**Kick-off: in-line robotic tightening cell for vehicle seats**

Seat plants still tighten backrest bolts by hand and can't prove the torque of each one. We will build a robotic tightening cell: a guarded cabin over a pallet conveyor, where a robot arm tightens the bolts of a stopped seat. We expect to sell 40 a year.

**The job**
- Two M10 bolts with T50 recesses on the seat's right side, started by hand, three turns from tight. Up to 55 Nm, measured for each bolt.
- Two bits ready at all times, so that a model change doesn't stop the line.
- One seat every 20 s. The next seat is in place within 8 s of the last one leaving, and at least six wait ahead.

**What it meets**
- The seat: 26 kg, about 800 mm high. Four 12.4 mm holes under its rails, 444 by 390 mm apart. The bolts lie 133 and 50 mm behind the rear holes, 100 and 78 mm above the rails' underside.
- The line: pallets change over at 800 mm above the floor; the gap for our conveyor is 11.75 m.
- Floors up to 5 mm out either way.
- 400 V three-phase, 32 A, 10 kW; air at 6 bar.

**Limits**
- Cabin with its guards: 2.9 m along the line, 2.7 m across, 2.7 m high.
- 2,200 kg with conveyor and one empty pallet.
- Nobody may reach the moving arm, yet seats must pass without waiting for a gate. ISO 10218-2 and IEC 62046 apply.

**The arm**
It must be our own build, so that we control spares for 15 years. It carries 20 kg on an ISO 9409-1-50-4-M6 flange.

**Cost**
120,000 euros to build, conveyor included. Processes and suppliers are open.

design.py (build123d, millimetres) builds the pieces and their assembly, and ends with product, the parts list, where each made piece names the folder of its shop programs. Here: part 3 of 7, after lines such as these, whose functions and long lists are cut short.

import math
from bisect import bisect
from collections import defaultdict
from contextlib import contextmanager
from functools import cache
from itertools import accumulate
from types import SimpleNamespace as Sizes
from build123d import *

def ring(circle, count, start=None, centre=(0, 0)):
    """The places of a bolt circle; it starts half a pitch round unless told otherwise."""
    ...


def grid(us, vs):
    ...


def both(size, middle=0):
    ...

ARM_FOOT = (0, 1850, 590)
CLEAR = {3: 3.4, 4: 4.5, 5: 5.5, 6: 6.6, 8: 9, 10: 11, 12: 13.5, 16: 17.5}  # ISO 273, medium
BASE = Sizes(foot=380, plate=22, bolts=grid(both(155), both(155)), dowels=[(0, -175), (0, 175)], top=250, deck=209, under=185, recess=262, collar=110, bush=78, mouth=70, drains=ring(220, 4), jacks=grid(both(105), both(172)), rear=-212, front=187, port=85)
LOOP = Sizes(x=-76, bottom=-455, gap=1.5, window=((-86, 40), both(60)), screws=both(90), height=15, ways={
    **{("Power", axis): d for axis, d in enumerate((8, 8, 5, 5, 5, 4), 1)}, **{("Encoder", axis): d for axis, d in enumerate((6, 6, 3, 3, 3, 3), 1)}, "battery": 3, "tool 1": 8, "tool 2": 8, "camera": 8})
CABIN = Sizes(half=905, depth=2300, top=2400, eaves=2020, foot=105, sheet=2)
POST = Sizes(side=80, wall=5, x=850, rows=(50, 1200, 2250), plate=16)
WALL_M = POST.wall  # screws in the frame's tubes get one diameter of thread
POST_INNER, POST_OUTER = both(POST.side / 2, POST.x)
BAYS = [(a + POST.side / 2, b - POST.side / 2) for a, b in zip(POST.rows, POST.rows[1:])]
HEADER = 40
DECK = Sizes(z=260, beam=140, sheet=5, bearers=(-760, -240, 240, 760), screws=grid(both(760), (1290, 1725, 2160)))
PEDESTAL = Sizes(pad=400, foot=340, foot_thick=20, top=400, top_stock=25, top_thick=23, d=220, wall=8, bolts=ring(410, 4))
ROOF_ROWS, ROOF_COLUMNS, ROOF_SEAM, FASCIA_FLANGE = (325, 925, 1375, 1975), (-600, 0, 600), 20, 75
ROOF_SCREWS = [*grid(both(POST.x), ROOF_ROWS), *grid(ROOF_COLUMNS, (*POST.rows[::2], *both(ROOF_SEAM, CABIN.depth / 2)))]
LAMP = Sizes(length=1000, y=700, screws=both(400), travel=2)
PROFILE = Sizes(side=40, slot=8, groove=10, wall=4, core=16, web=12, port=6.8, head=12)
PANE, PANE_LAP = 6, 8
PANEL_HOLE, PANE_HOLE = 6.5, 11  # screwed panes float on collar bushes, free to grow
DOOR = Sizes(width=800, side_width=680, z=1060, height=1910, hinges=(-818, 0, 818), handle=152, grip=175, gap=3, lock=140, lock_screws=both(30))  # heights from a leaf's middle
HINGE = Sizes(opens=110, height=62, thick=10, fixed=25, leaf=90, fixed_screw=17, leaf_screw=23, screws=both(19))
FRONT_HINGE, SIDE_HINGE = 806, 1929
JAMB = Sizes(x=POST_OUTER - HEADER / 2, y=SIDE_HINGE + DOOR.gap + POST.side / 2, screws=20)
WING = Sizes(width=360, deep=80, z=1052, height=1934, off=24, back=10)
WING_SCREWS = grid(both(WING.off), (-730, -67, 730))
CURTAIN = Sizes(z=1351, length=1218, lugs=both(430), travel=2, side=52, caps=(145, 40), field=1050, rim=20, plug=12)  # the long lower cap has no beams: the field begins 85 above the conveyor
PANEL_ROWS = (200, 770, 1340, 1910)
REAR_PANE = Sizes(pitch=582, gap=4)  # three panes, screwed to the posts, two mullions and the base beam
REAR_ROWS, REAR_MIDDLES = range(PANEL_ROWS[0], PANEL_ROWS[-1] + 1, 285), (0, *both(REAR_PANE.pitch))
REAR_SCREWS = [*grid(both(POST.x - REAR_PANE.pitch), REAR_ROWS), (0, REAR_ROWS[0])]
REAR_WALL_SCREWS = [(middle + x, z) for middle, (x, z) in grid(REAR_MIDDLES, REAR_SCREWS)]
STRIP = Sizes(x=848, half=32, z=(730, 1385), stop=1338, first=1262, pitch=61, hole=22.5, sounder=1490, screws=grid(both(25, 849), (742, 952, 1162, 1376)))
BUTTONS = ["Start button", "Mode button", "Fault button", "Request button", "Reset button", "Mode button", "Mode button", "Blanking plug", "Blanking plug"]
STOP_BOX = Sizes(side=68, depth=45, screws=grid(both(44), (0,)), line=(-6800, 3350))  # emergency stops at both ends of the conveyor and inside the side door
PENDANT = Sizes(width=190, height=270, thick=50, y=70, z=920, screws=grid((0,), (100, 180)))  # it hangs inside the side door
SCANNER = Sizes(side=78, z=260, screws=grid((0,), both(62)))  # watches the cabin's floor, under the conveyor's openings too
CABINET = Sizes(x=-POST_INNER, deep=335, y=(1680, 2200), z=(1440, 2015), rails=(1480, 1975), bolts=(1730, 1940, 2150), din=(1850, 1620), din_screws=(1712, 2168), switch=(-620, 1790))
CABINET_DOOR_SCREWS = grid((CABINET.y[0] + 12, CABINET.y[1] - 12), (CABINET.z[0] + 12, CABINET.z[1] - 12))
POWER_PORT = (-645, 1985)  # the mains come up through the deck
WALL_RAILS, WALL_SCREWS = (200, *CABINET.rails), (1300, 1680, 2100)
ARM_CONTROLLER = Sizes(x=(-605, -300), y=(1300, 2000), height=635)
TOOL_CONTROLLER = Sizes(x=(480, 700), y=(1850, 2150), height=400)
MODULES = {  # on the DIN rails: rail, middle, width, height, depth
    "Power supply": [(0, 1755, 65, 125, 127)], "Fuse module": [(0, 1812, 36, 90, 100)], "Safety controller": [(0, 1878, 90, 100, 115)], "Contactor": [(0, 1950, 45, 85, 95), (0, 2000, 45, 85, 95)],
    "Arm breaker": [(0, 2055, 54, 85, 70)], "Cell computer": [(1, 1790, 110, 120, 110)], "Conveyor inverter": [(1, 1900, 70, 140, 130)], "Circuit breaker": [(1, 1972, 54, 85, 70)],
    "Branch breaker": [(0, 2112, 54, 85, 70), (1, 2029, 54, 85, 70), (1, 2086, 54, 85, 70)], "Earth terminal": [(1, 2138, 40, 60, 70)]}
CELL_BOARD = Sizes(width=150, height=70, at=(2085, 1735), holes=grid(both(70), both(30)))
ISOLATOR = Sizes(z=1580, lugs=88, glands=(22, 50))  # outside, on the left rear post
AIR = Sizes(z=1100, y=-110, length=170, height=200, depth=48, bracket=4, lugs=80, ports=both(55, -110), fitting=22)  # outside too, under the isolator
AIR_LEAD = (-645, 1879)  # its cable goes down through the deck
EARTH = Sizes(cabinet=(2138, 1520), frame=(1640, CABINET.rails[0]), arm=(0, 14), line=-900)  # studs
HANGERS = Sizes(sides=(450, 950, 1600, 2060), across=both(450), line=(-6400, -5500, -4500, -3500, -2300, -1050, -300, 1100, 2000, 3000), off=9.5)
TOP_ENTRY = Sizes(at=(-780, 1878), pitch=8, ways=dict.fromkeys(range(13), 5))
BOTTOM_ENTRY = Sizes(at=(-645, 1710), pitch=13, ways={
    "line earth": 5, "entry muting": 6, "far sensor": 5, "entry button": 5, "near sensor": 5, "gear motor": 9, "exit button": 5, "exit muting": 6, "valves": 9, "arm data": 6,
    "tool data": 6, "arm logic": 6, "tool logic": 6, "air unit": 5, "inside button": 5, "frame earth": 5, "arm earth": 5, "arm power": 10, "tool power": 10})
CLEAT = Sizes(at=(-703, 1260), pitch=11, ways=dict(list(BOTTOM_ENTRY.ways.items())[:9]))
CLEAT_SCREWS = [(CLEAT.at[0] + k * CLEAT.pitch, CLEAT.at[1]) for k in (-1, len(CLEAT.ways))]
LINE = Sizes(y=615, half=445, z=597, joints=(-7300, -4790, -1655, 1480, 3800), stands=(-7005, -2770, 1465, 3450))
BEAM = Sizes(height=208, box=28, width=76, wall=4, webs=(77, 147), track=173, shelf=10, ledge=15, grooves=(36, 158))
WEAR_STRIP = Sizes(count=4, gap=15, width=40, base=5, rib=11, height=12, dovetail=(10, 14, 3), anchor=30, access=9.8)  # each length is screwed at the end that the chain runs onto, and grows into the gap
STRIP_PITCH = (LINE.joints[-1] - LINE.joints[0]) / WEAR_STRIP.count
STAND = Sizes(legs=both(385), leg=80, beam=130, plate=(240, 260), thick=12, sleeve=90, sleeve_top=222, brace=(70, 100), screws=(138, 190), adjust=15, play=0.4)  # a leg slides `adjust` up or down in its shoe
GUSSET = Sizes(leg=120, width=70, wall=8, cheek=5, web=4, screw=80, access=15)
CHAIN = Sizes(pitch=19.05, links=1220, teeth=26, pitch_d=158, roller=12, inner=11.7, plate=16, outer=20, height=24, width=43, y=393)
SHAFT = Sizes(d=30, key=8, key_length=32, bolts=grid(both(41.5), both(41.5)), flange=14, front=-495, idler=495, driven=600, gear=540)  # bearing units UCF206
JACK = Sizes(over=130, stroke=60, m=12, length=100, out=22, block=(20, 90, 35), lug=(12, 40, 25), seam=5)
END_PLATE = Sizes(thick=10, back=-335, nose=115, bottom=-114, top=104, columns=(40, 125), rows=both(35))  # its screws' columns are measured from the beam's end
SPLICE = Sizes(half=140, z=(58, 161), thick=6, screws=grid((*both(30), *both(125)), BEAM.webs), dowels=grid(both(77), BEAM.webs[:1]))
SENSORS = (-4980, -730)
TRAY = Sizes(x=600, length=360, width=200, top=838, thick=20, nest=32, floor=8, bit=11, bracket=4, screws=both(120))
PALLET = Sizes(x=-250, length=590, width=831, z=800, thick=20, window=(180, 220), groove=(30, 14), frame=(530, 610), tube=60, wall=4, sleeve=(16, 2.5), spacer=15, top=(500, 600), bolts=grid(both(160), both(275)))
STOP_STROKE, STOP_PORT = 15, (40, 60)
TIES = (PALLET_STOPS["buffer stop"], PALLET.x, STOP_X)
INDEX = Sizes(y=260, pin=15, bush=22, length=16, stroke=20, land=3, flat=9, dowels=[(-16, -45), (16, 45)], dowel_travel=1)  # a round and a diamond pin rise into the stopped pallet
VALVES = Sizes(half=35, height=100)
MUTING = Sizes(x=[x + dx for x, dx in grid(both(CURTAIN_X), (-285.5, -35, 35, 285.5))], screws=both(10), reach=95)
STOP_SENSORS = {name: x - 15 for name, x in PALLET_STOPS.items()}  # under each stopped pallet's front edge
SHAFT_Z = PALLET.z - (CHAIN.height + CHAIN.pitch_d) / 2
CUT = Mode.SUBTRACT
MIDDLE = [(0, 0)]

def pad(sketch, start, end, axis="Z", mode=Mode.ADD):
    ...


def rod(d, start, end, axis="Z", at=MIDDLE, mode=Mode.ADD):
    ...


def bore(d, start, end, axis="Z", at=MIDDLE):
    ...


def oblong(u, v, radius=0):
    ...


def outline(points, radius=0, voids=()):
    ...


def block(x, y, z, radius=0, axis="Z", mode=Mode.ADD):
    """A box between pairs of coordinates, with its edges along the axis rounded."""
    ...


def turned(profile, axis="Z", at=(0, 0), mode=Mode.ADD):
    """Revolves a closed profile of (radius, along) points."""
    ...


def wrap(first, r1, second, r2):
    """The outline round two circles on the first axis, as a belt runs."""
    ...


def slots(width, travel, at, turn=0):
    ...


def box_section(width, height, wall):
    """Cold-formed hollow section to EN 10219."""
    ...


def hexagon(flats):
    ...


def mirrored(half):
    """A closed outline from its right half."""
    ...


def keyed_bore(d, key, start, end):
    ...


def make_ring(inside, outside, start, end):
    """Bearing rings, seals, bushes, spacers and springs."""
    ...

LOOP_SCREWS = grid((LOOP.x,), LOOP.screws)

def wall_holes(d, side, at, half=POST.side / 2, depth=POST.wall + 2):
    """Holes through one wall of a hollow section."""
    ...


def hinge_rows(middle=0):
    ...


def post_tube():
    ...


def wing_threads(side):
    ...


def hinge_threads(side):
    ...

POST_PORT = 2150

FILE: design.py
@cache
def make_front_right_post():
    with BuildPart() as post:
        post_tube()
        wing_threads(1)
        hinge_threads(1)
        wall_holes(4, "-Y", [(x - POST.x, z) for x, z in STRIP.screws])
        wall_holes(20, "-Y", [(STRIP.x - POST.x, STRIP.sounder)])
        wall_holes(CLEAR[4], "-Y", [place for place in ring(66, 12, 0, (STRIP.x - POST.x, STRIP.sounder)) if abs(place[0]) < 25])  # sound holes
        wall_holes(WALL_M, "+Y", [(x, SCANNER.z + z) for x, z in SCANNER.screws])
        wall_holes(18, "+Y", [(0, SCANNER.z)])  # the scanner's plug
        wall_holes(25, "+Y", [(0, POST_PORT)])  # the buttons' cable
        block(both(17, STRIP.x - POST.x), (-POST.side, 0), (STRIP.z[0] + 24, STRIP.z[1] - 25), 7, "Y", CUT)
    return post.part


@cache
def make_middle_post():
    with BuildPart() as post:
        post_tube()
        wing_threads(1)
    return post.part


@cache
def make_rear_post():
    with BuildPart() as post:
        post_tube()
        wall_holes(WALL_M, "+X", grid((0,), REAR_ROWS))
        wall_holes(WALL_M, "+Y", grid((0,), (*REAR_ROWS, *both(ISOLATOR.lugs, ISOLATOR.z), *both(AIR.lugs, AIR.z))))
        wall_holes(WALL_M, "-X", [*((0, STRIP.stop + u) for u, _ in STOP_BOX.screws), *((0, PENDANT.z + z) for _, z in PENDANT.screws)])
    return post.part


@cache
def make_post_plate():
    with BuildPart() as plate:
        block(both(POST.side / 2), both(POST.side / 2), (0, POST.plate), 1.5 * POST.wall)
        bore(16, 0, POST.plate)
    return plate.part


SPAN = both(POST_INNER)


def rail(width, height, span, **holes):
    """A length of the frame's hollow section along X, tapped at places in its top, bottom, left or right wall."""
    with BuildPart() as tube:
        pad(box_section(width, height, POST.wall), *span, "X")
        for wall, at in holes.items():
            side, half = {"top": ("+Z", height), "bottom": ("-Z", height), "left": ("+Y", width), "right": ("-Y", width)}[wall]
            wall_holes(WALL_M, side, at, half / 2)
    return tube.part


def header(span, hangers, **holes):
    at = [(x, 0) for x in hangers if span[0] < x < span[1]]
    return rail(POST.side, HEADER, span, left=at, right=at, **holes)


def lock_x(width):
    """The middle of a door's interlock, from the hinge."""
    return DOOR.gap + width - DOOR.lock


LOCK_Y = HINGE.thick + PROFILE.side + 23


@cache
def make_cross_rail():
    return rail(POST.side, POST.side, SPAN, top=grid(ROOF_COLUMNS, (0,)))


@cache
def make_roof_beam():
    return rail(POST.side, HEADER, SPAN, top=grid(ROOF_COLUMNS, both(ROOF_SEAM)))


@cache
def make_front_side_rail():
    return rail(POST.side, POST.side, BAYS[0], top=grid(ROOF_ROWS[:2], (0,)))


@cache
def make_rear_side_rail():
    return rail(POST.side, POST.side, BAYS[1], top=grid(ROOF_ROWS[2:], (0,)))


@cache
def make_cross_header():
    locks = [x + dx for x in both(FRONT_HINGE - lock_x(DOOR.width)) for dx in DOOR.lock_screws]
    return header(SPAN, HANGERS.across, bottom=grid(locks, (LOCK_Y - POST.rows[0],)))


@cache
def make_front_side_header():
    return header(BAYS[0], HANGERS.sides)


@cache
def make_rear_side_header():
    locks = [SIDE_HINGE - lock_x(DOOR.side_width) + dx for dx in DOOR.lock_screws]
    return header(BAYS[1], HANGERS.sides, bottom=grid(locks, (LOCK_Y - POST.rows[0],)))


@cache
def make_base_beam():
    return rail(POST.side, DECK.beam, SPAN, left=[(x, z - DECK.z + DECK.beam / 2) for x, z in REAR_WALL_SCREWS if z < DECK.z and abs(x) < POST_INNER])


@cache
def make_deck_bearer():
    return rail(POST.side, DECK.beam, BAYS[1], top=[(y, 0) for x, y in DECK.screws if x > 0])


@cache
def make_wall_rail():
    return rail(HEADER, HEADER, BAYS[1], left=grid(WALL_SCREWS, (0,)), right=grid((*CABINET.bolts, EARTH.frame[0]), (0,)))


@cache
def make_jamb_tie():
    return rail(HEADER, HEADER, (JAMB.y + POST.side / 2, BAYS[1][1]))


@cache
def make_rear_mullion():
    return rail(POST.side, HEADER, (DECK.z, CABIN.eaves), top=grid(REAR_ROWS[1:], both(1.5 * REAR_PANE.pitch - POST.x)))


@cache
def make_jamb():
    with BuildPart() as jamb:
        pad(box_section(HEADER, POST.side, POST.wall), CABIN.foot + POST.plate, CABIN.eaves)
        wall_holes(WALL_M, "+X", grid((SIDE_HINGE + HINGE.fixed_screw - JAMB.y,), hinge_rows(DOOR.z)), HEADER / 2)
        wall_holes(WALL_M, "+X", grid((JAMB.screws,), PANEL_ROWS), HEADER / 2)
    return jamb.part


def square_plate(side, thick, radius, *holes, window=None):
    with BuildPart() as plate:
        block(both(side / 2), both(side / 2), (0, thick), radius)
        for d, at in holes:
            bore(d, 0, thick, at=at)
        if window:
            block(*window, (0, thick), 13, mode=CUT)
    return plate.part


@cache
def make_pedestal_pad():
    return square_plate(PEDESTAL.pad, PEDESTAL.foot_thick, 3, (16, PEDESTAL.bolts), (200, MIDDLE))


@cache
def make_pedestal_foot():
    return square_plate(PEDESTAL.foot, PEDESTAL.foot_thick, 20, (CLEAR[16], PEDESTAL.bolts), window=LOOP.window)


@cache
def make_pedestal_top():
    return square_plate(PEDESTAL.top, PEDESTAL.top_thick, 40, (16, BASE.bolts), (10, BASE.dowels), (6, LOOP_SCREWS), window=LOOP.window)  # the arm's seat, faced after welding


@cache
def make_pedestal_column():
    return make_ring(PEDESTAL.d - 2 * PEDESTAL.wall, PEDESTAL.d, DECK.z + PEDESTAL.foot_thick, ARM_FOOT[2] - PEDESTAL.top_thick)


def controller_screws(box):
    return grid((box.x[0] + 40, box.x[1] - 40), (box.y[0] - 14, box.y[1] + 14))


@cache
def make_deck_plate():
    with BuildPart() as plate:
        block(both(POST_INNER - 10), (BAYS[1][0] + 5, BAYS[1][1] - 5), (0, DECK.sheet), 5)
        block(both(PEDESTAL.foot / 2 + 3), both(PEDESTAL.foot / 2 + 3, ARM_FOOT[1]), (0, DECK.sheet), 20, mode=CUT)
        bore(PANEL_HOLE, 0, DECK.sheet, at=DECK.screws)
        bore(25, 0, DECK.sheet, at=[AIR_LEAD])
        bore(25.5, 0, DECK.sheet, at=[POWER_PORT])
        bore(WALL_M, 0, DECK.sheet, at=controller_screws(ARM_CONTROLLER) + controller_screws(TOOL_CONTROLLER) + CLEAT_SCREWS)
    return plate.part


# ---------------------------------------------------------------- Roof and walls
def folded_angle(flat, upright, span, thick):
    """Sheet bent once along Y with an inner radius of one thickness: one leg lies on z = 0, the other stands on x = 0."""
    with BuildSketch() as shape:
        Polygon((0, 0), (flat, 0), (flat, thick), (thick, thick), (thick, upright), (0, upright), align=None)
        fillet(shape.vertices().sort_by_distance((0, 0))[0], 2 * thick)
        fillet(shape.vertices().sort_by_distance((thick, thick))[0], thick)
    pad(shape.sketch, *span, "Y")


FASCIA = CABIN.top - CABIN.sheet - CABIN.eaves


@cache
def make_front_fascia():
    with BuildPart() as panel:
        folded_angle(FASCIA_FLANGE, FASCIA, both(CABIN.half), CABIN.sheet)
        bore(PANEL_HOLE, 0, CABIN.sheet, at=grid(POST.rows[:1], ROOF_COLUMNS))
    return panel.part


@cache
def make_side_fascia():
    half = CABIN.depth / 2
    with BuildPart() as panel:
        folded_angle(FASCIA_FLANGE, FASCIA, both(half - CABIN.sheet - 0.3), CABIN.sheet)
        for end in both(half):
            block((0, FASCIA_FLANGE), both(FASCIA_FLANGE + 1, end), (0, 2 * CABIN.sheet + 1), mode=CUT)
        bore(PANEL_HOLE, 0, CABIN.sheet, at=[(CABIN.half - POST.x, y - half) for y in ROOF_ROWS])
    return panel.part


def panel(u, v, thick, d=0, holes=()):
    with BuildPart() as sheet:
        block(u, v, (0, thick), 3)
        if holes:
            bore(d, 0, thick, at=holes)
    return sheet.part


@cache
def make_roof_sheet():
    hole, slot = grid(LAMP.screws, (LAMP.y,))
    holes = [(x, y) for x, y in ROOF_SCREWS if y < CABIN.depth / 2] + [hole]
    with BuildPart() as sheet:
        add(panel(both(CABIN.half - 5), (5, CABIN.depth / 2 - 0.5), CABIN.sheet, PANEL_HOLE, holes))
        pad(slots(PANEL_HOLE, LAMP.travel, [slot]), 0, CABIN.sheet, mode=CUT)  # takes up the pitch of the lamp's screws
    return sheet.part


@cache
def make_side_panel():
    return panel((JAMB.y, POST.rows[2] + 34), (CABIN.foot, CABIN.eaves), CABIN.sheet, PANEL_HOLE, grid((JAMB.y + JAMB.screws, POST.rows[2]), PANEL_ROWS))


@cache
def make_rear_pane():
    return panel(both((REAR_PANE.pitch - REAR_PANE.gap) / 2), (CABIN.foot, CABIN.eaves + HEADER), PANE, PANE_HOLE, REAR_SCREWS)  # its top edge is caught between header and fascia


@cache
def make_wall_pane():
    return panel((BAYS[1][0] + 4, BAYS[1][1] - 4), (CABIN.foot, CABIN.eaves - 4), PANE, PANE_HOLE, grid(WALL_SCREWS, WALL_RAILS))


@cache
def make_collar_bush():
    with BuildPart() as bush:
        turned([(2.65, -PANE), (4, -PANE), (4, 0), (9, 0), (9, 1), (2.65, 1)])
    return bush.part

# ---------------------------------------------------------------- Doors and guard wings
def guard_section(deep):
    """Outline and voids of a guard profile: a glazing slot toward +X, a port for M8, and for tapping a cross web (doors) or a thick back (wings)."""
    a, b, s, floor = PROFILE.side / 2, deep / 2, PROFILE.slot / 2, PROFILE.side / 2 - PROFILE.groove
    x, y, core, web = a - PROFILE.wall, b - PROFILE.wall, PROFILE.core / 2, PROFILE.web / 2
    half = [(floor, s), (a, s), (a, b - 1), (a - 1, b), (1 - a, b), (-a, b - 1)]
    spans = [(WING.back - a, x)] if deep == WING.deep else [(-x, -web), (web, x)]
    voids = [[(u, side * core), (v, side * core), (v, side * y), (u, side * y)] for (u, v), side in grid(spans, (-1, 1))]
    return [*half, *((u, -v) for u, v in reversed(half))], [*voids, ring(PROFILE.port, 12)]


def guard_profile(deep, length):
    rim, voids = guard_section(deep)
    pad(outline(rim, voids=voids), *both(length / 2))


def corner_screws(height):
    return grid((0,), both((height - PROFILE.side) / 2))


def corner_holes(height):
    at = corner_screws(height)
    wall_holes(CLEAR[8], "-X", at, PROFILE.side / 2, PROFILE.side)
    wall_holes(14, "-X", at, PROFILE.side / 2, PROFILE.head)


def guard_rail(deep, width, lock=False):
    half = width / 2 - PROFILE.side
    with BuildPart() as bar:
        guard_profile(deep, 2 * half)
        wall_holes(8, "+Z", MIDDLE, half, 30)
        wall_holes(8, "-Z", MIDDLE, half, 30)
        if lock:
            wall_holes(5, "+Y", [(0, z + dz) for z in both(width / 2 - DOOR.lock) for dz in DOOR.lock_screws], deep / 2, 13)
    return bar.part


def door_stile(m, rows):
    with BuildPart() as bar:
        guard_profile(PROFILE.side, DOOR.height)
        corner_holes(DOOR.height)
        wall_holes(m, "-Y", grid((0,), rows), PROFILE.side / 2, 14)
    return bar.part


@cache
def make_hinge_stile():
    return door_stile(5, hinge_rows())


@cache
def make_left_lock_stile():
    return door_stile(6, both(DOOR.grip, -DOOR.handle))


@cache
def make_right_lock_stile():
    return door_stile(6, both(DOOR.grip, DOOR.handle))


@cache
def make_front_door_rail():
    return guard_rail(PROFILE.side, DOOR.width, lock=True)


@cache
def make_side_door_rail():
    return guard_rail(PROFILE.side, DOOR.side_width, lock=True)


@cache
def make_wing_rail():
    return guard_rail(WING.deep, WING.width)


@cache
def make_inner_wing_stile():
    with BuildPart() as bar:
        guard_profile(WING.deep, WING.height)
        corner_holes(WING.height)
        wall_holes(CLEAR[WALL_M], "-X", WING_SCREWS, PROFILE.side / 2, WING.back)
        wall_holes(11, "+X", WING_SCREWS, PROFILE.side / 2)
    return bar.part


@cache
def make_outer_wing_stile():
    with BuildPart() as bar:
        guard_profile(WING.deep, WING.height)
        corner_holes(WING.height)
        wall_holes(6, "-X", grid(both(WING.off), [WING.z - CURTAIN.z + z for z in CURTAIN.lugs]), PROFILE.side / 2, WING.back)
        wall_holes(6, "-X", grid(both(WING.off), (WING.height / 2 - FOOT_BLOCK.screws,)), PROFILE.side / 2, WING.back)
    return bar.part


def glazing(width, height):
    """The edges of a pane in a frame of this size."""
    return both(width / 2 - PROFILE.side + PANE_LAP), both(height / 2 - PROFILE.side + PANE_LAP)


@cache
def make_front_door_pane():
    return panel(*glazing(DOOR.width, DOOR.height), PANE)


@cache
def make_side_door_pane():
    return panel(*glazing(DOOR.side_width, DOOR.height), PANE)


@cache
def make_wing_pane():
    return panel(*glazing(WING.width, WING.height), PANE)


@cache
def make_gasket(width, height):
    with BuildPart() as gasket:
        room = 2 * (PROFILE.groove - PANE_LAP)
        block(*glazing(width + room, height + room), (0, PROFILE.slot))
        block(*glazing(width, height), (0, PANE), mode=CUT)
        block(*glazing(width - 2 * PANE_LAP, height - 2 * PANE_LAP), (PANE, PROFILE.slot), mode=CUT)
    return gasket.part


def hinge_leaf(reach, screw):
    sign, z = math.copysign(1, reach), both(HINGE.height / 2)
    rod(2 * HINGE.thick - 2, *z)
    block((0, reach), (0, HINGE.thick), z, 4, "Y")
    at = grid((sign * screw,), HINGE.screws)
    bore(CLEAR[5], 0, HINGE.thick, "Y", at)
    bore(9.5, 0, 5, "Y", at)


@cache
def make_hinge_base():
    with BuildPart() as leaf:
        hinge_leaf(-HINGE.fixed, HINGE.fixed_screw)
        open_door = [tuple(Vector(x, HINGE.thick).rotate(Axis.Z, -HINGE.opens))[:2] for x in (21, 4)]
        pad(outline([(0, 0), (-22, 0), (-16, -17), *open_door]), *both(7))  # stop nose
        bore(2 * HINGE.thick + 3, *both(15.1))
        rod(6, *both(16))
    return leaf.part


@cache
def make_hinge_leaf():
    with BuildPart() as leaf:
        hinge_leaf(HINGE.leaf, HINGE.leaf_screw)
        for side in (-1, 1):
            bore(2 * HINGE.thick + 3, side * 15, side * HINGE.height)
        bore(6.1, *both(16))
        block((3.5, 26), (-1, HINGE.thick), both(7.5), mode=CUT)
    return leaf.part


@cache
def make_door_handle():
    with BuildPart() as handle:  # cranked away from the door's edge
        block((-48, -24), (-72, -52), both(DOOR.grip + 10), 5)
        for z in both(DOOR.grip):
            pad(outline([(10, 0), (-10, 0), (-10, -22), (-44, -56), (-30, -68), (10, -28)]), *both(10, z))
        bore(CLEAR[6], -14, 0, "Y", grid((0,), both(DOOR.grip)))
        bore(11, -60, -10, "Y", grid((0,), both(DOOR.grip)))
    return handle.part


@cache
def make_door_lock():
    with BuildPart() as lock:
        block(both(45), both(15), (-30, 0), 3)
        bore(CLEAR[5], -30, 0, at=grid(DOOR.lock_screws, (0,)))
    return lock.part


@cache
def make_lock_target():
    with BuildPart() as target:
        block(both(45), (0, 8), both(18), 3, "Y")
        bore(CLEAR[5], 0, 8, "Y", grid(DOOR.lock_screws, (0,)))
        bore(9.5, 3, 8, "Y", grid(DOOR.lock_screws, (0,)))
    return target.part


@cache
def make_levelling_foot(m, height):
    with BuildPart() as foot:
        turned([(0, 0), (40, 0), (40, 7), (30, 14), (12, 20), (0, 20)])
        pad(hexagon(m + 3), 20, 32)
        rod(m, 32, height)
        bore(CLEAR[8], 0, 20, at=[(0, 28)])  # for a floor anchor
    return foot.part


FOOT_BLOCK = Sizes(screws=20, thick=18)


@cache
def make_foot_block():
    with BuildPart() as bracket:  # under the outer stile of a wing
        a = PROFILE.side / 2
        block((-a, a + 4), both(WING.deep / 2), (-FOOT_BLOCK.thick, 0))
        block((a, a + 4), both(WING.deep / 2), (0, FOOT_BLOCK.screws + 12))
        bore(12, -FOOT_BLOCK.thick, 0)
        bore(CLEAR[6], a, a + 4, "X", grid(both(WING.off), (FOOT_BLOCK.screws,)))
    return bracket.part


CURTAIN_BACK, CURTAIN_PLUG = (WING.deep - CURTAIN.side) / 2, 14  # a bar's middle behind its wing's, and its plugs beside that middle


def light_curtain(hand):
    """Upright about its own middle, looking along Y; `hand` is the side of its brackets."""
    half, end = CURTAIN.side / 2, CURTAIN.length / 2
    with BuildPart() as bar:
        block(both(half), both(half), both(end))
        chamfer(bar.edges().filter_by(Axis.Z), 7)
        add(make_curtain_window(), mode=CUT)
        for z in (CURTAIN.caps[0] - end, end - CURTAIN.caps[1]):  # seams of the end caps
            turned([(half - 1.5, z - 0.75), (2 * half, z - 0.75), (2 * half, z + 0.75), (half - 1.5, z + 0.75)], mode=CUT)
        rod(16, *both(end + CURTAIN.plug), at=[(hand * CURTAIN_PLUG, 0)])
        for z in CURTAIN.lugs:
            block((hand * (half - 1), hand * (half + 6)), (-11, CURTAIN_BACK + WING.off + 10), both(22, z))
        lower, upper = grid((CURTAIN_BACK + WING.off,), CURTAIN.lugs)
        bore(CLEAR[6], 0, hand * CURTAIN.side, "X", [lower])
        pad(slots(CLEAR[6], CURTAIN.travel, [upper], 90), 0, hand * CURTAIN.side, "X", CUT)  # takes up the brackets' pitch
    return bar.part


@cache
def make_light_curtain():
    return light_curtain(-1)


@cache
def make_curtain_receiver():
    return light_curtain(1)


@cache
def make_curtain_window():
    half, top = CURTAIN.side / 2, CURTAIN.length / 2 - CURTAIN.rim
    with BuildPart() as window:
        block(both(14), (half - 3, half), (top - CURTAIN.field, top))
    return window.part


# ---------------------------------------------------------------- Controls
BUTTON_ROWS = [STRIP.first - k * STRIP.pitch for k in range(len(BUTTONS))]


@cache
def make_button_plate():
    with BuildPart() as plate:
        block(both(STRIP.half, STRIP.x + 1), STRIP.z, (0, CABIN.sheet), 3)
        block((0, FRONT_HINGE + HINGE.fixed + 1), both(HINGE.height / 2 + 2, DOOR.z), (0, CABIN.sheet), 3, mode=CUT)
        bore(STRIP.hole, 0, CABIN.sheet, at=grid((STRIP.x,), (STRIP.stop, *BUTTON_ROWS)))  # IEC 60947-5-1
        bore(CLEAR[4], 0, CABIN.sheet, at=STRIP.screws)
    return plate.part


@cache
def make_button(proud):
    with BuildPart() as button:
        turned([(0, -40), (10, -40), (10, -14), (11, -14), (11, 0), (14, 0), (14, proud - 1), (13, proud), (11, proud), (11, proud - 1), (10, proud - 1), (10, proud + 1), (0, proud + 1.5)])
    return button.part


@cache
def make_stop_collar():
    with BuildPart() as collar:
        turned([(0, -48), (10, -48), (10, -14), (11, -14), (11, 0), (38, 0), (40, 34), (36, 34), (33, 5), (14, 5), (14, 24), (6.1, 24), (6.1, 8), (0, 8)])
        block(both(16), (-45, -25), (14, 40), 8, "Y", CUT)
    return collar.part


@cache
def make_stop_mushroom():
    with BuildPart() as knob:
        rod(44, 28, 44)
        fillet(knob.edges().sort_by(Axis.Z)[-1], 8)
        rod(12, 13, 28)
    return knob.part


@cache
def make_stop_box():
    half, back = STOP_BOX.side / 2, -STOP_BOX.depth
    with BuildPart() as box:
        block(both(half), both(half), (back, 8), 6)
        block(both(half + 18), both(10), (back, back + 3), 4)
        rod(28, 8, 24)
        bore(12.2, 8, 24)
        bore(CLEAR[5], back, back + 3, at=STOP_BOX.screws)
    return box.part


@cache
def make_pendant_holder():
    with BuildPart() as holder:
        block(both(30), (0, 200), (0, 3), 4)
        block(both(PENDANT.width / 2 + 4, PENDANT.y), (-3, 70), (0, PENDANT.thick + 11), 3, "Y")
        block(both(PENDANT.width / 2 + 1, PENDANT.y), (0, 70), (6, PENDANT.thick + 8), mode=CUT)
        bore(CLEAR[WALL_M], 0, 3, at=PENDANT.screws)
    return holder.part


PENDANT_LEAD = (PENDANT.y + PENDANT.width / 2 + 25, 110, 7 + PENDANT.thick / 2)


@cache
def make_teach_pendant():
    face = 7 + PENDANT.thick
    with BuildPart() as pendant:  # drawn as one piece with its stop button and enabling switch
        block(both(PENDANT.width / 2, PENDANT.y), (0, PENDANT.height), (7, face), 20)
        block(both(75, PENDANT.y), (90, 210), (face - 2, face), 3, mode=CUT)
        rod(32, face, face + 22, at=[(PENDANT.y + 60, 240)])
        block((PENDANT.y - PENDANT.width / 2 - 8, PENDANT.y), (110, 190), (18, 44), 4)
        rod(18, PENDANT.y, PENDANT_LEAD[0], "X", [PENDANT_LEAD[1:]])
    return pendant.part


@cache
def make_area_scanner():
    half = SCANNER.side / 2
    with BuildPart() as scanner:
        block(both(15), (0, 3), both(70), 4, "Y")
        block(both(half), (0, SCANNER.side), (-50, 15), 10)
        turned([(0, 15), (26, 15), (34, 45), (34, 50), (0, 50)], at=(0, half))
        bore(CLEAR[WALL_M], 0, 3, "Y", SCANNER.screws)
    return scanner.part


@cache
def make_sounder():
    with BuildPart() as horn:
        turned([(0, -25), (10, -25), (10, 0), (23, 0), (23, 6), (21, 8), (16, 8), (15, 5), (0, 5)])
    return horn.part


def controller_socket(box, k):
    """The mouth of a cable's gland or socket on a controller's lid."""
    return box.x[0] + 35 + 50 * k, box.y[1] - 50, DECK.z + DECK.sheet + box.height + 15


def controller(box):
    with BuildPart() as case:
        block(box.x, box.y, (70, box.height), 8)
        for y in (box.y[0], box.y[1] - 40):
            block(box.x, (y, y + 40), (0, 70))
        for y in (box.y[0] - 28, box.y[1]):
            block(box.x, (y, y + 28), (0, 4))
        bore(PANEL_HOLE, 0, 4, at=controller_screws(box))
        block(both(1.5, sum(box.x) / 2), both(2, box.y[0]), (70, box.height), mode=CUT)  # between its doors
        block((box.x[1] - 110, box.x[1] - 30), both(45, box.y[0]), (14, 60), mode=CUT)
        rod(36, box.height, box.height + 15, at=[controller_socket(box, k)[:2] for k in range(4)])
    return case.part


@cache
def make_arm_controller():
    return controller(ARM_CONTROLLER)


@cache
def make_tightening_controller():
    return controller(TOOL_CONTROLLER)


CABINET_BACK, CABINET_FRONT = CABINET.x + 5, CABINET.x + CABINET.deep - 15
CELL_BOARD_SCREWS = [(CELL_BOARD.at[0] + y, CELL_BOARD.at[1] + z) for y, z in CELL_BOARD.holes]


def way_places(row):
    """The holes of a row, along its own X."""
    return {name: k * row.pitch for k, name in enumerate(row.ways)}


def entry_window(row, more=0):
    return oblong((-10 - more, (len(row.ways) - 1) * row.pitch + 10 + more), both(12 + more), 3)


def entry_plate(row):
    with BuildPart() as plate:  # grips each cable and shuts the cabinet round it
        pad(entry_window(row), -4, 0)
        pad(entry_window(row, 1.2), -4, -1.5)
        pad(entry_window(row, 4), 0, 4)
        for name, x in way_places(row).items():
            bore(row.ways[name], -4, 4, at=[(x, 0)])
    return plate.part


@cache
def make_top_entry_plate():
    return entry_plate(TOP_ENTRY)


@cache
def make_bottom_entry_plate():
    return entry_plate(BOTTOM_ENTRY)


@cache
def make_cable_cleat():
    with BuildPart() as cleat:
        block((CLEAT_SCREWS[0][0] - 7, CLEAT_SCREWS[1][0] + 7), both(10, CLEAT.at[1]), (0, 15), 3)
        bore(CLEAR[WALL_M], 0, 15, at=CLEAT_SCREWS)
        for name, x in way_places(CLEAT).items():
            bore(CLEAT.ways[name], *both(10, CLEAT.at[1]), "Y", [(CLEAT.at[0] + x, 8)])
    return cleat.part


@cache
def make_cable_hanger():
    with BuildPart() as hanger:
        block(both(8), (-8, 12), (0, 3))
        block(both(8), (9, 82), (0, 2 * HANGERS.off), 2, "X")
        block(both(8), (11, 80), (2, 2 * HANGERS.off - 2), mode=CUT)
        bore(CLEAR[WALL_M], 0, 3)
    return hanger.part


LUG_WIRE = (21.8, 0, 3.4)


@cache
def make_earth_lug():
    with BuildPart() as lug:
        rod(9.5, 0, 1)
        block((0, 10), both(2.4), (0, 1))
        rod(6.7, 8.3, LUG_WIRE[0], "X", [LUG_WIRE[1:]])
        bore(5.3, 0, 1)
    return lug.part


@cache
def make_supply_isolator():
    with BuildPart() as switch:
        block((-80, 0), (-30, 70), both(78), 6, "X")
        block((-3, 0), both(10), both(ISOLATOR.lugs + 8))
        rod(64, -88, -80, "X", [(20, 0)])
        block((-106, -88), both(6, 20), both(28), 3, "X")
        rod(2 * HANGERS.off - 1, -100, -78, at=grid((-HANGERS.off,), ISOLATOR.glands))
        bore(CLEAR[WALL_M], -3, 0, "X", grid((0,), both(ISOLATOR.lugs)))
    return switch.part


AIR_X = -AIR.bracket - AIR.depth / 2


@cache
def make_air_unit():
    top = AIR.height / 2
    with BuildPart() as unit:
        block((-AIR.bracket, 0), (AIR.y, 12), both(AIR.lugs + 12), 5, "X")
        block(both(AIR.depth / 2, AIR_X), both(AIR.length / 2, AIR.y), both(top), 6)
        rod(36, top, top + 35, at=grid((AIR_X,), (AIR.ports[1], AIR.y)))  # knobs of the lockable shut-off valve and the regulator
        rod(40, AIR_X, AIR_X - 44, "X", [(AIR.y, top - 40)])  # gauge
        rod(15, -top - AIR.fitting, -top, at=grid((AIR_X,), AIR.ports))
        bore(CLEAR[WALL_M], -AIR.bracket, 0, "X", grid((0,), both(AIR.lugs)))
    return unit.part


@cache
def make_switch_cabinet():
    (y0, y1), (z0, z1) = CABINET.y, CABINET.z
    with BuildPart() as box:
        block((CABINET.x, CABINET_FRONT), CABINET.y, CABINET.z, 3, "X")
        block((CABINET_BACK, CABINET_FRONT - 8), (y0 + 1.5, y1 - 1.5), (z0 + 1.5, z1 - 1.5), mode=CUT)
        block(both(9, CABINET_FRONT), (y0 + 22, y1 - 22), (z0 + 22, z1 - 22), mode=CUT)
        bore(CLEAR[WALL_M], CABINET.x, CABINET_BACK, "X", grid(CABINET.bolts, CABINET.rails))
        bore(5, CABINET.x, CABINET_BACK, "X", [*grid(CABINET.din_screws, CABINET.din), EARTH.cabinet])
        bore(3, CABINET.x, CABINET_BACK, "X", CELL_BOARD_SCREWS)
        bore(6, CABINET_FRONT - 8, CABINET_FRONT, "X", CABINET_DOOR_SCREWS)
        bore(STRIP.hole, y0, y0 + 2, "Y", [CABINET.switch])
        bore(25.5, z0, z0 + 2, at=[POWER_PORT])
        pad(Pos(TOP_ENTRY.at) * entry_window(TOP_ENTRY), z1 - 2, z1, mode=CUT)
        pad(Pos(BOTTOM_ENTRY.at) * Rot(0, 0, 90) * entry_window(BOTTOM_ENTRY), z0, z0 + 2, mode=CUT)
    return box.part


@cache
def make_cabinet_door():
    (y0, y1), (z0, z1) = CABINET.y, CABINET.z
    with BuildPart() as door:
        block((CABINET_FRONT, CABINET_FRONT + 15), CABINET.y, CABINET.z, 3, "X")
        block((CABINET_FRONT, CABINET_FRONT + 13), (y0 + 22, y1 - 22), (z0 + 22, z1 - 22), mode=CUT)
        bore(CLEAR[6], CABINET_FRONT, CABINET_FRONT + 15, "X", CABINET_DOOR_SCREWS)
    return door.part


@cache
def make_main_switch():
    with BuildPart() as switch:
        block(both(33), both(20), (0, 8), 4)
        block(both(24), both(5), (8, 26), 4)
        rod(22, -40, 0)
    return switch.part


@cache
def make_din_rail():
    with BuildPart() as bar:  # EN 60715, 35 x 7.5
        hat = [(13.5, 0), (13.5, 6.5), (17.5, 6.5), (17.5, 7.5), (12.5, 7.5), (12.5, 1)]
        pad(outline(mirrored(hat)), CABINET.din_screws[0] - 8, CABINET.din_screws[1] + 8, "X")
        bore(CLEAR[5], 0, 1, at=grid(CABINET.din_screws, (0,)))
    return bar.part


@cache
def make_module(name):
    _, _, width, height, depth = MODULES[name][0]
    with BuildPart() as module:
        block(both(width / 2), both(height / 2), (4, depth))
        chamfer(module.edges().group_by(Axis.Z)[-1].filter_by(Axis.X), 14)
        pad(outline(mirrored([(16.9, 0), (16.9, 6.5), (17.5, 6.5), (17.5, 7.5)])), *both(width), "X", CUT)
    return module.part


@cache
def make_lamp():
    with BuildPart() as lamp:
        block(both(LAMP.length / 2), both(30), (-36, 0), 8, "X")
        bore(6, -14, 0, at=grid(LAMP.screws, (0,)))
    return lamp.part


# ---------------------------------------------------------------- The conveyor
def beam_section(side):
    """Outline and voids of the beam on that side of the line: a box with a chain track above and a return ledge below."""
    top, box, wall, shelf, (low, high) = BEAM.height, BEAM.box, BEAM.wall, BEAM.track, BEAM.webs
    middle, (mouth, floor, deep) = LINE.half - CHAIN.y, WEAR_STRIP.dovetail

    def track(z):
        return [(BEAM.width, z), (middle + mouth / 2, z), (middle + floor / 2, z - deep), (middle - floor / 2, z - deep), (middle - mouth / 2, z), (box, z)]

    rim = [(0, 0), (BEAM.width, 0), *track(BEAM.ledge), (box, shelf - BEAM.shelf), (BEAM.width, shelf - BEAM.shelf), *track(shelf), (box, top), (0, top)]
    for z in reversed(BEAM.grooves):
        rim += [(0, z + 4), (2, z + 4), (2, z - 4), (0, z - 4)]
    voids = [[(wall, a), (box - wall, a), (box - wall, b), (wall, b)] for a, b in ((wall, low - 6), (low + 6, high - 6), (high + 6, BRACKET_Z - 5), (BRACKET_Z + 5, top - wall))]
    placed = [[(side * (LINE.half - y), z) for y, z in loop] for loop in (rim, *voids)]
    return placed[0], placed[1:]


OVERHANG = ((CHAIN.links - CHAIN.teeth) * CHAIN.pitch / 2 - (LINE.joints[-1] - LINE.joints[0])) / 2  # of each shaft, with a new chain
SHAFTS = {-1: LINE.joints[0] - OVERHANG, 1: LINE.joints[-1] + OVERHANG}
JACK_X = END_PLATE.back + JACK.over - OVERHANG - 2 - JACK.block[0] / 2  # from the shaft, as are the screws
END_SCREWS, JACK_SCREWS = grid([-OVERHANG - x for x in END_PLATE.columns], END_PLATE.rows), grid((JACK_X,), END_PLATE.rows)
GUSSET_Y = LINE.half - GUSSET.width / 2
TIE, TIE_SCREWS = 12, grid(both(25), both(GUSSET_Y))
BRACKET_Z = 178
SPLICE_DOWELS = [(x + u, z) for x in LINE.joints[1:-1] for u, z in SPLICE.dowels]


def on_splice(x):
    return any(abs(x - joint) < SPLICE.half for joint in LINE.joints)


def beam(number, side):
    start, end = LINE.joints[number : number + 2]
    face, inner, track = side * LINE.half, side * (LINE.half - BEAM.box), side * CHAIN.y
    anchors = [k * STRIP_PITCH + WEAR_STRIP.anchor for k in range(WEAR_STRIP.count)]
    upper, lower = ([(first + way * x, track) for x in anchors] for first, way in ((LINE.joints[0], 1), (LINE.joints[-1], -1)))
    shelf = (BEAM.track - BEAM.shelf, BEAM.track)
    holes = [(8, (face, inner), "Y", [(x + way * u, SHAFT_Z - LINE.z + v) for way, x in SHAFTS.items() for u, v in END_SCREWS + JACK_SCREWS]),
             (8, (face - side * BEAM.wall, inner), "Y", [(x + u, z) for x in LINE.joints[1:-1] for u, z in SPLICE.screws] + SPLICE_DOWELS),
             (8, (0, BEAM.ledge), "Z", [(x - STAND.beam / 2 - GUSSET.screw, side * GUSSET_Y) for x in LINE.stands]),
             (8, (0, BEAM.ledge), "Z", [(tie + x, y) for tie, (x, y) in grid(TIES, TIE_SCREWS) if y * side > 0]),
             (5, shelf, "Z", upper), (5, (0, BEAM.ledge), "Z", lower), (WEAR_STRIP.access, shelf, "Z", lower)]
    if side < 0:
        holes += [(6, both(17, face), "Y", [(x + dx, BRACKET_Z) for x, dx in grid(SENSORS, both(45))]),
                  (5, both(14, face), "Y", [(x + dx, BEAM.webs[1]) for x, (dx, _) in grid(STOP_BOX.line, STOP_BOX.screws)]),
                  (5, both(14, inner), "Y", [(x + dx, BEAM.webs[1]) for x, dx in grid((*MUTING.x, *STOP_SENSORS.values()), MUTING.screws) if not on_splice(x)])]
    else:
        holes += [(6, both(17, face), "Y", [(TRAY.x + dx, BRACKET_Z) for dx in TRAY.screws]), (5, both(14, face), "Y", grid((*HANGERS.line, EARTH.line), BEAM.webs[1:]))]
    with BuildPart() as bar:
        rim, voids = beam_section(side)
        pad(outline(rim, voids=voids), start, end, "X")
        for m, span, axis, places in holes:
            if here := [place for place in places if start < place[0] < end]:
                bore(m, *span, axis, here)
    return bar.part


@cache
def make_front_entry_beam():
    return beam(0, -1)


@cache
def make_rear_entry_beam():
    return beam(0, 1)


@cache
def make_front_buffer_beam():
    return beam(1, -1)


@cache
def make_rear_buffer_beam():
    return beam(1, 1)


@cache
def make_front_station_beam():
    return beam(2, -1)


@cache
def make_rear_station_beam():
    return beam(2, 1)


@cache
def make_front_exit_beam():
    return beam(3, -1)


@cache
def make_rear_exit_beam():
    return beam(3, 1)


@cache
def make_splice_plate():
    with BuildPart() as plate:  # with the beams' top edges butting, its dowels carry the bending without friction
        block(both(SPLICE.half), SPLICE.z, (0, SPLICE.thick), 3)
        bore(CLEAR[8], 0, SPLICE.thick, at=SPLICE.screws)
        bore(8, 0, SPLICE.thick, at=SPLICE.dowels)
        bore(5, 0, SPLICE.thick, at=[(MUTING.x[-1] - LINE.joints[-2] + dx, BEAM.webs[1]) for dx in MUTING.screws])
    return plate.part


STOP_SCREWS = grid((0,), both(45))


@cache
def make_stop_tie():
    with BuildPart() as tie:
        block(both(45), both(LINE.half - 12), (0, TIE), 3)
        bore(CLEAR[8], 0, TIE, at=TIE_SCREWS)
        bore(8, 0, TIE, at=[(x, middle + y) for middle, (x, y) in grid((0, *both(INDEX.y)), STOP_SCREWS)])
        bore(6, 0, TIE, at=[(x, middle + y) for middle, (x, y) in grid(both(INDEX.y), INDEX.dowels)])
    return tie.part


@cache
def make_wear_strip():
    (mouth, floor, deep), half, rib, base, top = WEAR_STRIP.dovetail, WEAR_STRIP.width / 2, WEAR_STRIP.rib / 2, WEAR_STRIP.base, WEAR_STRIP.height
    with BuildPart() as strip:  # its rib carries the chain and guides it between the plates; the free rollers clear its base
        pad(outline(mirrored([(floor / 2 - 0.3, -deep), (mouth / 2 - 0.3, 0), (half, 0), (half, base), (rib, base), (rib, top)])), 0, STRIP_PITCH - WEAR_STRIP.gap, "X")
        pad(outline([(0, base), (WEAR_STRIP.anchor + 8, base), (WEAR_STRIP.anchor + 28, top), (0, top)]), *both(rib), "Y", CUT)
        bore(CLEAR[5], -deep, top, at=[(WEAR_STRIP.anchor, 0)])
        bore(11, 1, top, at=[(WEAR_STRIP.anchor, 0)])
    return strip.part


def stand_section(side):
    """Outline and void of a square profile with two grooves in each face and a rib for screws behind it."""
    a, groove, inner, rib = side / 2, side / 4, side / 2 - 7, side / 4 - 10
    face = [(a, 3 - a), *((u, v + middle) for middle in (-groove, groove) for u, v in ((a, -4), (a - 3.5, -4), (a - 3.5, 4), (a, 4))), (a, a - 3)]
    back = [(inner, -inner), (inner, -rib), (a - 13, -rib), (a - 13, rib), (inner, rib)]
    rim, void = ([(u * c - v * s, u * s + v * c) for c, s in ((1, 0), (0, 1), (-1, 0), (0, -1)) for u, v in quarter] for quarter in (face, back))
    return rim, [void]


LEG, LEG_TOP = STAND.leg - 2 * STAND.play, LINE.z - STAND.beam
SHOE_WALLS = {"+Y": STAND.sleeve / 2, "-X": -STAND.sleeve / 2}  # four screws draw the leg into the corner between these


@cache
def make_stand_leg():
    with BuildPart() as leg:
        rim, voids = stand_section(LEG)
        pad(outline(rim, voids=voids), STAND.thick + STAND.adjust, LEG_TOP)
        wall_holes(8, "+Y", [(0, LEG_TOP - GUSSET.screw)], LEG / 2, 15)
        for side in ("+X", "-X", "+Y", "-Y"):
            wall_holes(8, side, grid((0,), STAND.screws), LEG / 2, 15)
    return leg.part


@cache
def make_stand_beam():
    with BuildPart() as bar:
        rim, voids = stand_section(STAND.beam)
        pad(outline(rim, voids=voids), *both(LINE.half), "Y")
        wall_holes(8, "-Z", grid((0,), both(STAND.legs[1] - LEG / 2 - GUSSET.screw)), STAND.beam / 2, 15)
        wall_holes(8, "-X", grid(both(GUSSET_Y), (STAND.beam / 2 - GUSSET.screw,)), STAND.beam / 2, 15)
        wall_holes(8, "+Z", STOP_SCREWS, STAND.beam / 2, 15)
    return bar.part


@cache
def make_beam_cap():
    with BuildPart() as cap:
        half = STAND.beam / 2
        block(both(half), both(half), (0, 4), 4)
        block(both(half - 6.98), both(half - 6.98), (-12, 0))
        for u, v in ((half - 10, half - 10), (half, 24), (24, half)):
            block(both(u), both(v), (-12, 0), mode=CUT)
    return cap.part


@cache
def make_shoe_plate():
    x, y = (size / 2 for size in STAND.plate)
    return panel(both(x), both(y), STAND.thick, 14, grid(both(x - 30), both(y - 30)))  # for M12 floor anchors


@cache
def make_shoe_sleeve():
    with BuildPart() as sleeve:
        pad(box_section(STAND.sleeve, STAND.sleeve, (STAND.sleeve - STAND.leg) / 2), STAND.thick, STAND.sleeve_top)
        for side, face in SHOE_WALLS.items():
            pad(slots(CLEAR[8], 2 * STAND.adjust, grid((0,), STAND.screws), 90), face / 2, face, side[1], CUT)
    return sleeve.part


BRACE = Sizes(width=72, height=50, wall=3, length=math.hypot(*STAND.brace), lean=math.degrees(math.atan2(*STAND.brace)))


@cache
def make_shoe_brace():
    with BuildPart() as brace:  # a channel, sawn to lie on plate and sleeve
        slope = math.tan(math.radians(BRACE.lean))
        pad(outline([(0, 0), (BRACE.height, BRACE.height * slope), (BRACE.height, BRACE.length - BRACE.height / slope), (0, BRACE.length)]), *both(BRACE.width / 2), "X")
        block(both(BRACE.width / 2 - BRACE.wall), (BRACE.wall, BRACE.height), (0, BRACE.length), mode=CUT)
    return brace.part


@cache
def make_gusset():
    leg, wall, room = GUSSET.leg, GUSSET.wall, GUSSET.leg - GUSSET.web
    with BuildPart() as gusset:  # drawn as one piece with its cover
        pad(outline([(0, 0), (leg, 0), (leg, -wall), (wall, -leg), (0, -leg)]), *both(GUSSET.width / 2), "Y")
        pad(outline([(wall, -wall), (room, -wall), (wall, -room)]), *both(GUSSET.width / 2 - GUSSET.cheek), "Y", CUT)
        for d, start, end in ((CLEAR[8], 0, wall), (GUSSET.access, wall, leg)):
            bore(d, -start, -end, at=[(GUSSET.screw, 0)])
            bore(d, start, end, "X", [(0, -GUSSET.screw)])
    return gusset.part


# Guard and pan shut each shaft in between its end plates, below the pallet's way, and lap over the beams' ends through the jack's whole stroke. From the shaft outward and up
GUARD = Sizes(gap=4, top=PALLET.z - SHAFT_Z - 4, bottom=END_PLATE.bottom - CABIN.sheet, nose=END_PLATE.nose + CABIN.sheet, slot=36, lap=15, screws=both(60), pan_screws=(-165, 85))
GUARD_BACK, GUARD_INNER, GUARD_OUTER, GUARD_ROWS = -JACK.over - JACK.stroke - GUARD.lap, LINE.half - 1, LINE.half + END_PLATE.thick + 4, both(LINE.half + END_PLATE.thick / 2)


@cache
def make_end_plate():
    with BuildPart() as plate:  # slides on its slots to tension the chains
        block((END_PLATE.back, END_PLATE.nose), (END_PLATE.bottom, END_PLATE.top), both(END_PLATE.thick / 2), 8)
        pad(slots(CLEAR[8], JACK.stroke, grid([-JACK.over - JACK.stroke / 2 - x for x in END_PLATE.columns], END_PLATE.rows)), *both(10), mode=CUT)
        bore(SHAFT.d + 16, *both(10))
        bore(10, *both(10), at=SHAFT.bolts)
        bore(5, END_PLATE.nose - 14, END_PLATE.nose, "X", grid(GUARD.screws, (0,)))
        bore(5, *both(14, END_PLATE.bottom), "Y", grid(GUARD.pan_screws, (0,)))
    return plate.part


@cache
def make_jack_lug():
    x, y, z = JACK.lug
    with BuildPart() as lug:  # the jack screw's tip bears on it
        block(both(x / 2), both(y / 2), (0, z))
    return lug.part


@cache
def make_jack_block():
    x, y, z = JACK.block
    with BuildPart() as jack:
        block(both(x / 2), both(y / 2), (0, z))
        bore(CLEAR[8], 0, z, at=grid((0,), END_PLATE.rows))
        bore(JACK.m, *both(x / 2), "X", [(0, JACK.out)])
    return jack.part


def guard_sheet(flat, upright, half):
    """Its upright leg passes between the end plates or the beams; its flat leg widens to lie on the end plates' edges."""
    folded_angle(flat, upright, both(half), CABIN.sheet)
    block((12, flat), both(GUARD_OUTER), (0, CABIN.sheet))


@cache
def make_end_guard():
    sheet, back = (0, CABIN.sheet), GUARD.nose - GUARD_BACK
    with BuildPart() as guard:  # end wall and top; only the chains stand out of it, and a tongue beside each slides in the beam's top chamber
        guard_sheet(GUARD.top - GUARD.bottom, back, GUARD_INNER)
        for side in (-1, 1):
            block(sheet, both(CHAIN.width / 2 + GUARD.gap, side * CHAIN.y), (GUARD.nose - GUARD.slot, back), mode=CUT)
            for face in (LINE.half - BEAM.box, LINE.half):
                block(sheet, both(BEAM.wall + 2, side * face), (GUARD.nose + JACK.over - GUARD.gap, back), mode=CUT)
        bore(CLEAR[5], *sheet, at=grid([GUARD.top - z for z in GUARD.screws], GUARD_ROWS))
    return guard.part


@cache
def make_end_pan():
    between = (CHAIN.height - CHAIN.pitch_d) / 2 + GUARD.gap, LINE.z + BEAM.track - BEAM.shelf - SHAFT_Z - GUARD.gap
    with BuildPart() as pan:  # bottom and inboard wall, which reaches into the beams between the two strands
        guard_sheet(END_PLATE.nose - 1 - GUARD_BACK, GUARD.top - CABIN.sheet - 1 - GUARD.bottom, LINE.half - BEAM.width - GUARD.gap)
        block((0, CABIN.sheet), both(LINE.half - BEAM.box - GUARD.gap), [z - GUARD.bottom for z in between])
        bore(CLEAR[5], 0, CABIN.sheet, at=grid([x - GUARD_BACK for x in GUARD.pan_screws], GUARD_ROWS))
    return pan.part


SPROCKET_KEYS = both(CHAIN.y - 14)


def keyed_shaft(end, keys):
    with BuildPart() as shaft:
        rod(SHAFT.d, SHAFT.front, end, "X")
        pad(slots(SHAFT.key, SHAFT.key_length - SHAFT.key, grid(keys, (0,))), SHAFT.d / 2 - 4, SHAFT.d, mode=CUT)  # DIN 6885
    return shaft.part


@cache
def make_idler_shaft():
    return keyed_shaft(SHAFT.idler, SPROCKET_KEYS)


@cache
def make_drive_shaft():
    return keyed_shaft(SHAFT.driven, (*SPROCKET_KEYS, SHAFT.gear))


@cache
def make_shaft_key():
    with BuildPart() as key:
        pad(slots(SHAFT.key, SHAFT.key_length - SHAFT.key, MIDDLE), 0, 7)
    return key.part


CHAIN_INNER, SPROCKET_TIP = (CHAIN.pitch_d - CHAIN.plate) / 2, CHAIN.pitch_d + 9


@cache
def make_sprocket():
    with BuildPart() as wheel:
        rod(SPROCKET_TIP, *both(5.5))
        bore(14, *both(5.5), at=ring(CHAIN.pitch_d + 2, CHAIN.teeth))
        rod(2 * CHAIN_INNER, *both(8))
        rod(60, 0, 36)
        keyed_bore(SHAFT.d, SHAFT.key, -8, 36)
        bore(6, -30, 0, "X", [(0, 28)])
    return wheel.part


@cache
def make_chain():
    def band(height):
        inner, outer = (wrap(SHAFTS[-1], r, SHAFTS[1], r) for r in both(height / 2, CHAIN.pitch_d / 2))
        return outer - inner

    with BuildPart() as chain:  # rollers, plates and free rollers are drawn as bands
        pad(band(CHAIN.roller), *both(CHAIN.inner / 2), "Y")
        bore(SPROCKET_TIP + 5, *both(CHAIN.inner), "Y", grid(SHAFTS.values(), (0,)))
        for side in (-1, 1):
            pad(band(CHAIN.plate), side * CHAIN.inner / 2, side * CHAIN.outer / 2, "Y")
            pad(band(CHAIN.height), side * CHAIN.outer / 2, side * CHAIN.width / 2, "Y")
    return chain.part


@cache
def make_bearing_housing():
    with BuildPart() as housing:
        block(both(54), both(54), (0, SHAFT.flange), 12)
        rod(80, 0, 31)
        bore(62.1, 0, 31)
        bore(12, 0, SHAFT.flange, at=SHAFT.bolts)
    return housing.part


@cache
def make_bearing_insert():
    with BuildPart() as insert:
        rod(62, 8.5, 27.5)
        rod(39.7, 2, 40)
        bore(SHAFT.d, 0, 40)
        bore(6, -30, 0, "X", [(0, 35)])
    return insert.part


GEAR_MOTOR_PLUG = (-215, -82, 180)

@cache
def make_gear_motor():
    with BuildPart() as case:
        block(both(60), both(60), (0, SHAFT.flange), 12)
        rod(84, 0, 30)
        block(both(32), (-50, 50), (30, 120), 8)
        rod(96, 30, 120)
        rod(56, -110, 60, "X", [(-82, 75)])
        block(both(30), (-85, 0), (47, 103))
        rod(138, -340, -110, "X", [(-82, 75)])
        block((-260, -170), (-125, -39), (135, 180), 6)
        bore(45.1, 0, 120)
        bore(CLEAR[10], 0, SHAFT.flange, at=SHAFT.bolts)
    return case.part


@cache
def make_gear_motor_output():
    with BuildPart() as sleeve:
        rod(45, 2, 140)
        keyed_bore(SHAFT.d, SHAFT.key, 0, 140)
        bore(6, -30, 0, "X", [(0, 131)])
    return sleeve.part


STOP_TOP = PALLET.z - LINE.z - 20


def tie_foot():
    block(both(25), both(58), (0, 10), 5)
    bore(CLEAR[8], 0, 10, at=STOP_SCREWS)


def air_cylinder(stroke):
    with BuildPart() as case:
        tie_foot()
        block(both(25), both(28), (0, STOP_TOP), 5)
        bore(20.1, STOP_TOP - 60, STOP_TOP)
        bore(32.1, STOP_TOP - 70 - stroke, STOP_TOP - 60)
        rod(15, -STOP_PORT[0], 0, "X", [(0, STOP_PORT[1])])  # push-in fitting
    return case.part


@cache
def make_stop_cylinder():
    return air_cylinder(STOP_STROKE)


@cache
def make_locating_cylinder():
    with BuildPart() as case:
        add(air_cylinder(INDEX.stroke))
        block(both(8), (INDEX.flat + 0.05, 12), (STOP_TOP - 60, STOP_TOP))  # keeps the rod from turning
        # As guided cylinders are sold: a hole 6 H7 locates the foot, and a slot 6 H7 that points at the hole clocks it
        hole, slot = INDEX.dowels
        in_line = math.degrees(math.atan2(slot[1] - hole[1], slot[0] - hole[0]))
        bore(6, 0, 10, at=[hole])
        pad(slots(6, INDEX.dowel_travel, [slot], in_line), 0, 10, mode=CUT)
    return case.part


@cache
def make_locating_pin():
    deck, r = PALLET.z - LINE.z, INDEX.pin / 2 - 0.04
    with BuildPart() as pin:  # its cone draws the pallet in from 4 mm off
        turned([(0, STOP_TOP - 65), (10, STOP_TOP - 65), (10, deck - 2), (r, deck - 2), (r, deck + 6), (r - 4, deck + INDEX.length), (0, deck + INDEX.length)])
        rod(32, STOP_TOP - 70, STOP_TOP - 60)
        block(both(8), (INDEX.flat, 12), (STOP_TOP - 60, deck), mode=CUT)
    return pin.part


@cache
def make_diamond_pin():
    deck, r = PALLET.z - LINE.z, INDEX.pin / 2
    with BuildPart() as pin:  # relieved towards the round pin, as DIN 6321 C: the bushes' pitch may be 0.24 off
        add(make_locating_pin())
        for side in (-1, 1):
            pad(outline([(0, side * 0.6 * r), *mirrored([(r, side * INDEX.land / 2), (r, side * r)])]), deck - 2, deck + INDEX.length, mode=CUT)
    return pin.part


@cache
def make_valve_terminal():
    with BuildPart() as terminal:
        tie_foot()
        block(both(VALVES.half), both(VALVES.half), (0, VALVES.height), 4)
    return terminal.part


@cache
def make_stop_plunger():
    with BuildPart() as plunger:
        rod(20, STOP_TOP - 65, PALLET.z - LINE.z + STOP_STROKE - 3)
        rod(32, STOP_TOP - 70, STOP_TOP - 60)
    return plunger.part


@cache
def make_pallet_sensor():
    with BuildPart() as sensor:
        pad(outline(mirrored([(62, -22), (75, 8), (75, 60)])), 0, 10)
        block(both(75), (BEAM.height - BRACKET_Z + 1, 60), (-24, 0))
        bore(CLEAR[6], 0, 10, at=grid(both(45), (0,)))
    return sensor.part


@cache
def make_sensor_lamp():
    with BuildPart() as lamp:
        rod(26, 60, 84, "Y", [(50, -8)])
        fillet(lamp.edges().sort_by(Axis.Y)[-1], 9)
    return lamp.part


@cache
def make_muting_sensor():
    with BuildPart() as sensor:  # reaches under the chain's track and looks up at the pallet
        block(both(18), (0, 3), (-8, 15))
        block(both(18), (0, MUTING.reach), (8, 15))
        block(both(18), (MUTING.reach - 36, MUTING.reach), (8, PALLET.z - LINE.z - BEAM.webs[1] - 6), 3)
        bore(CLEAR[5], 0, 3, "Y", grid(MUTING.screws, (0,)))
    return sensor.part
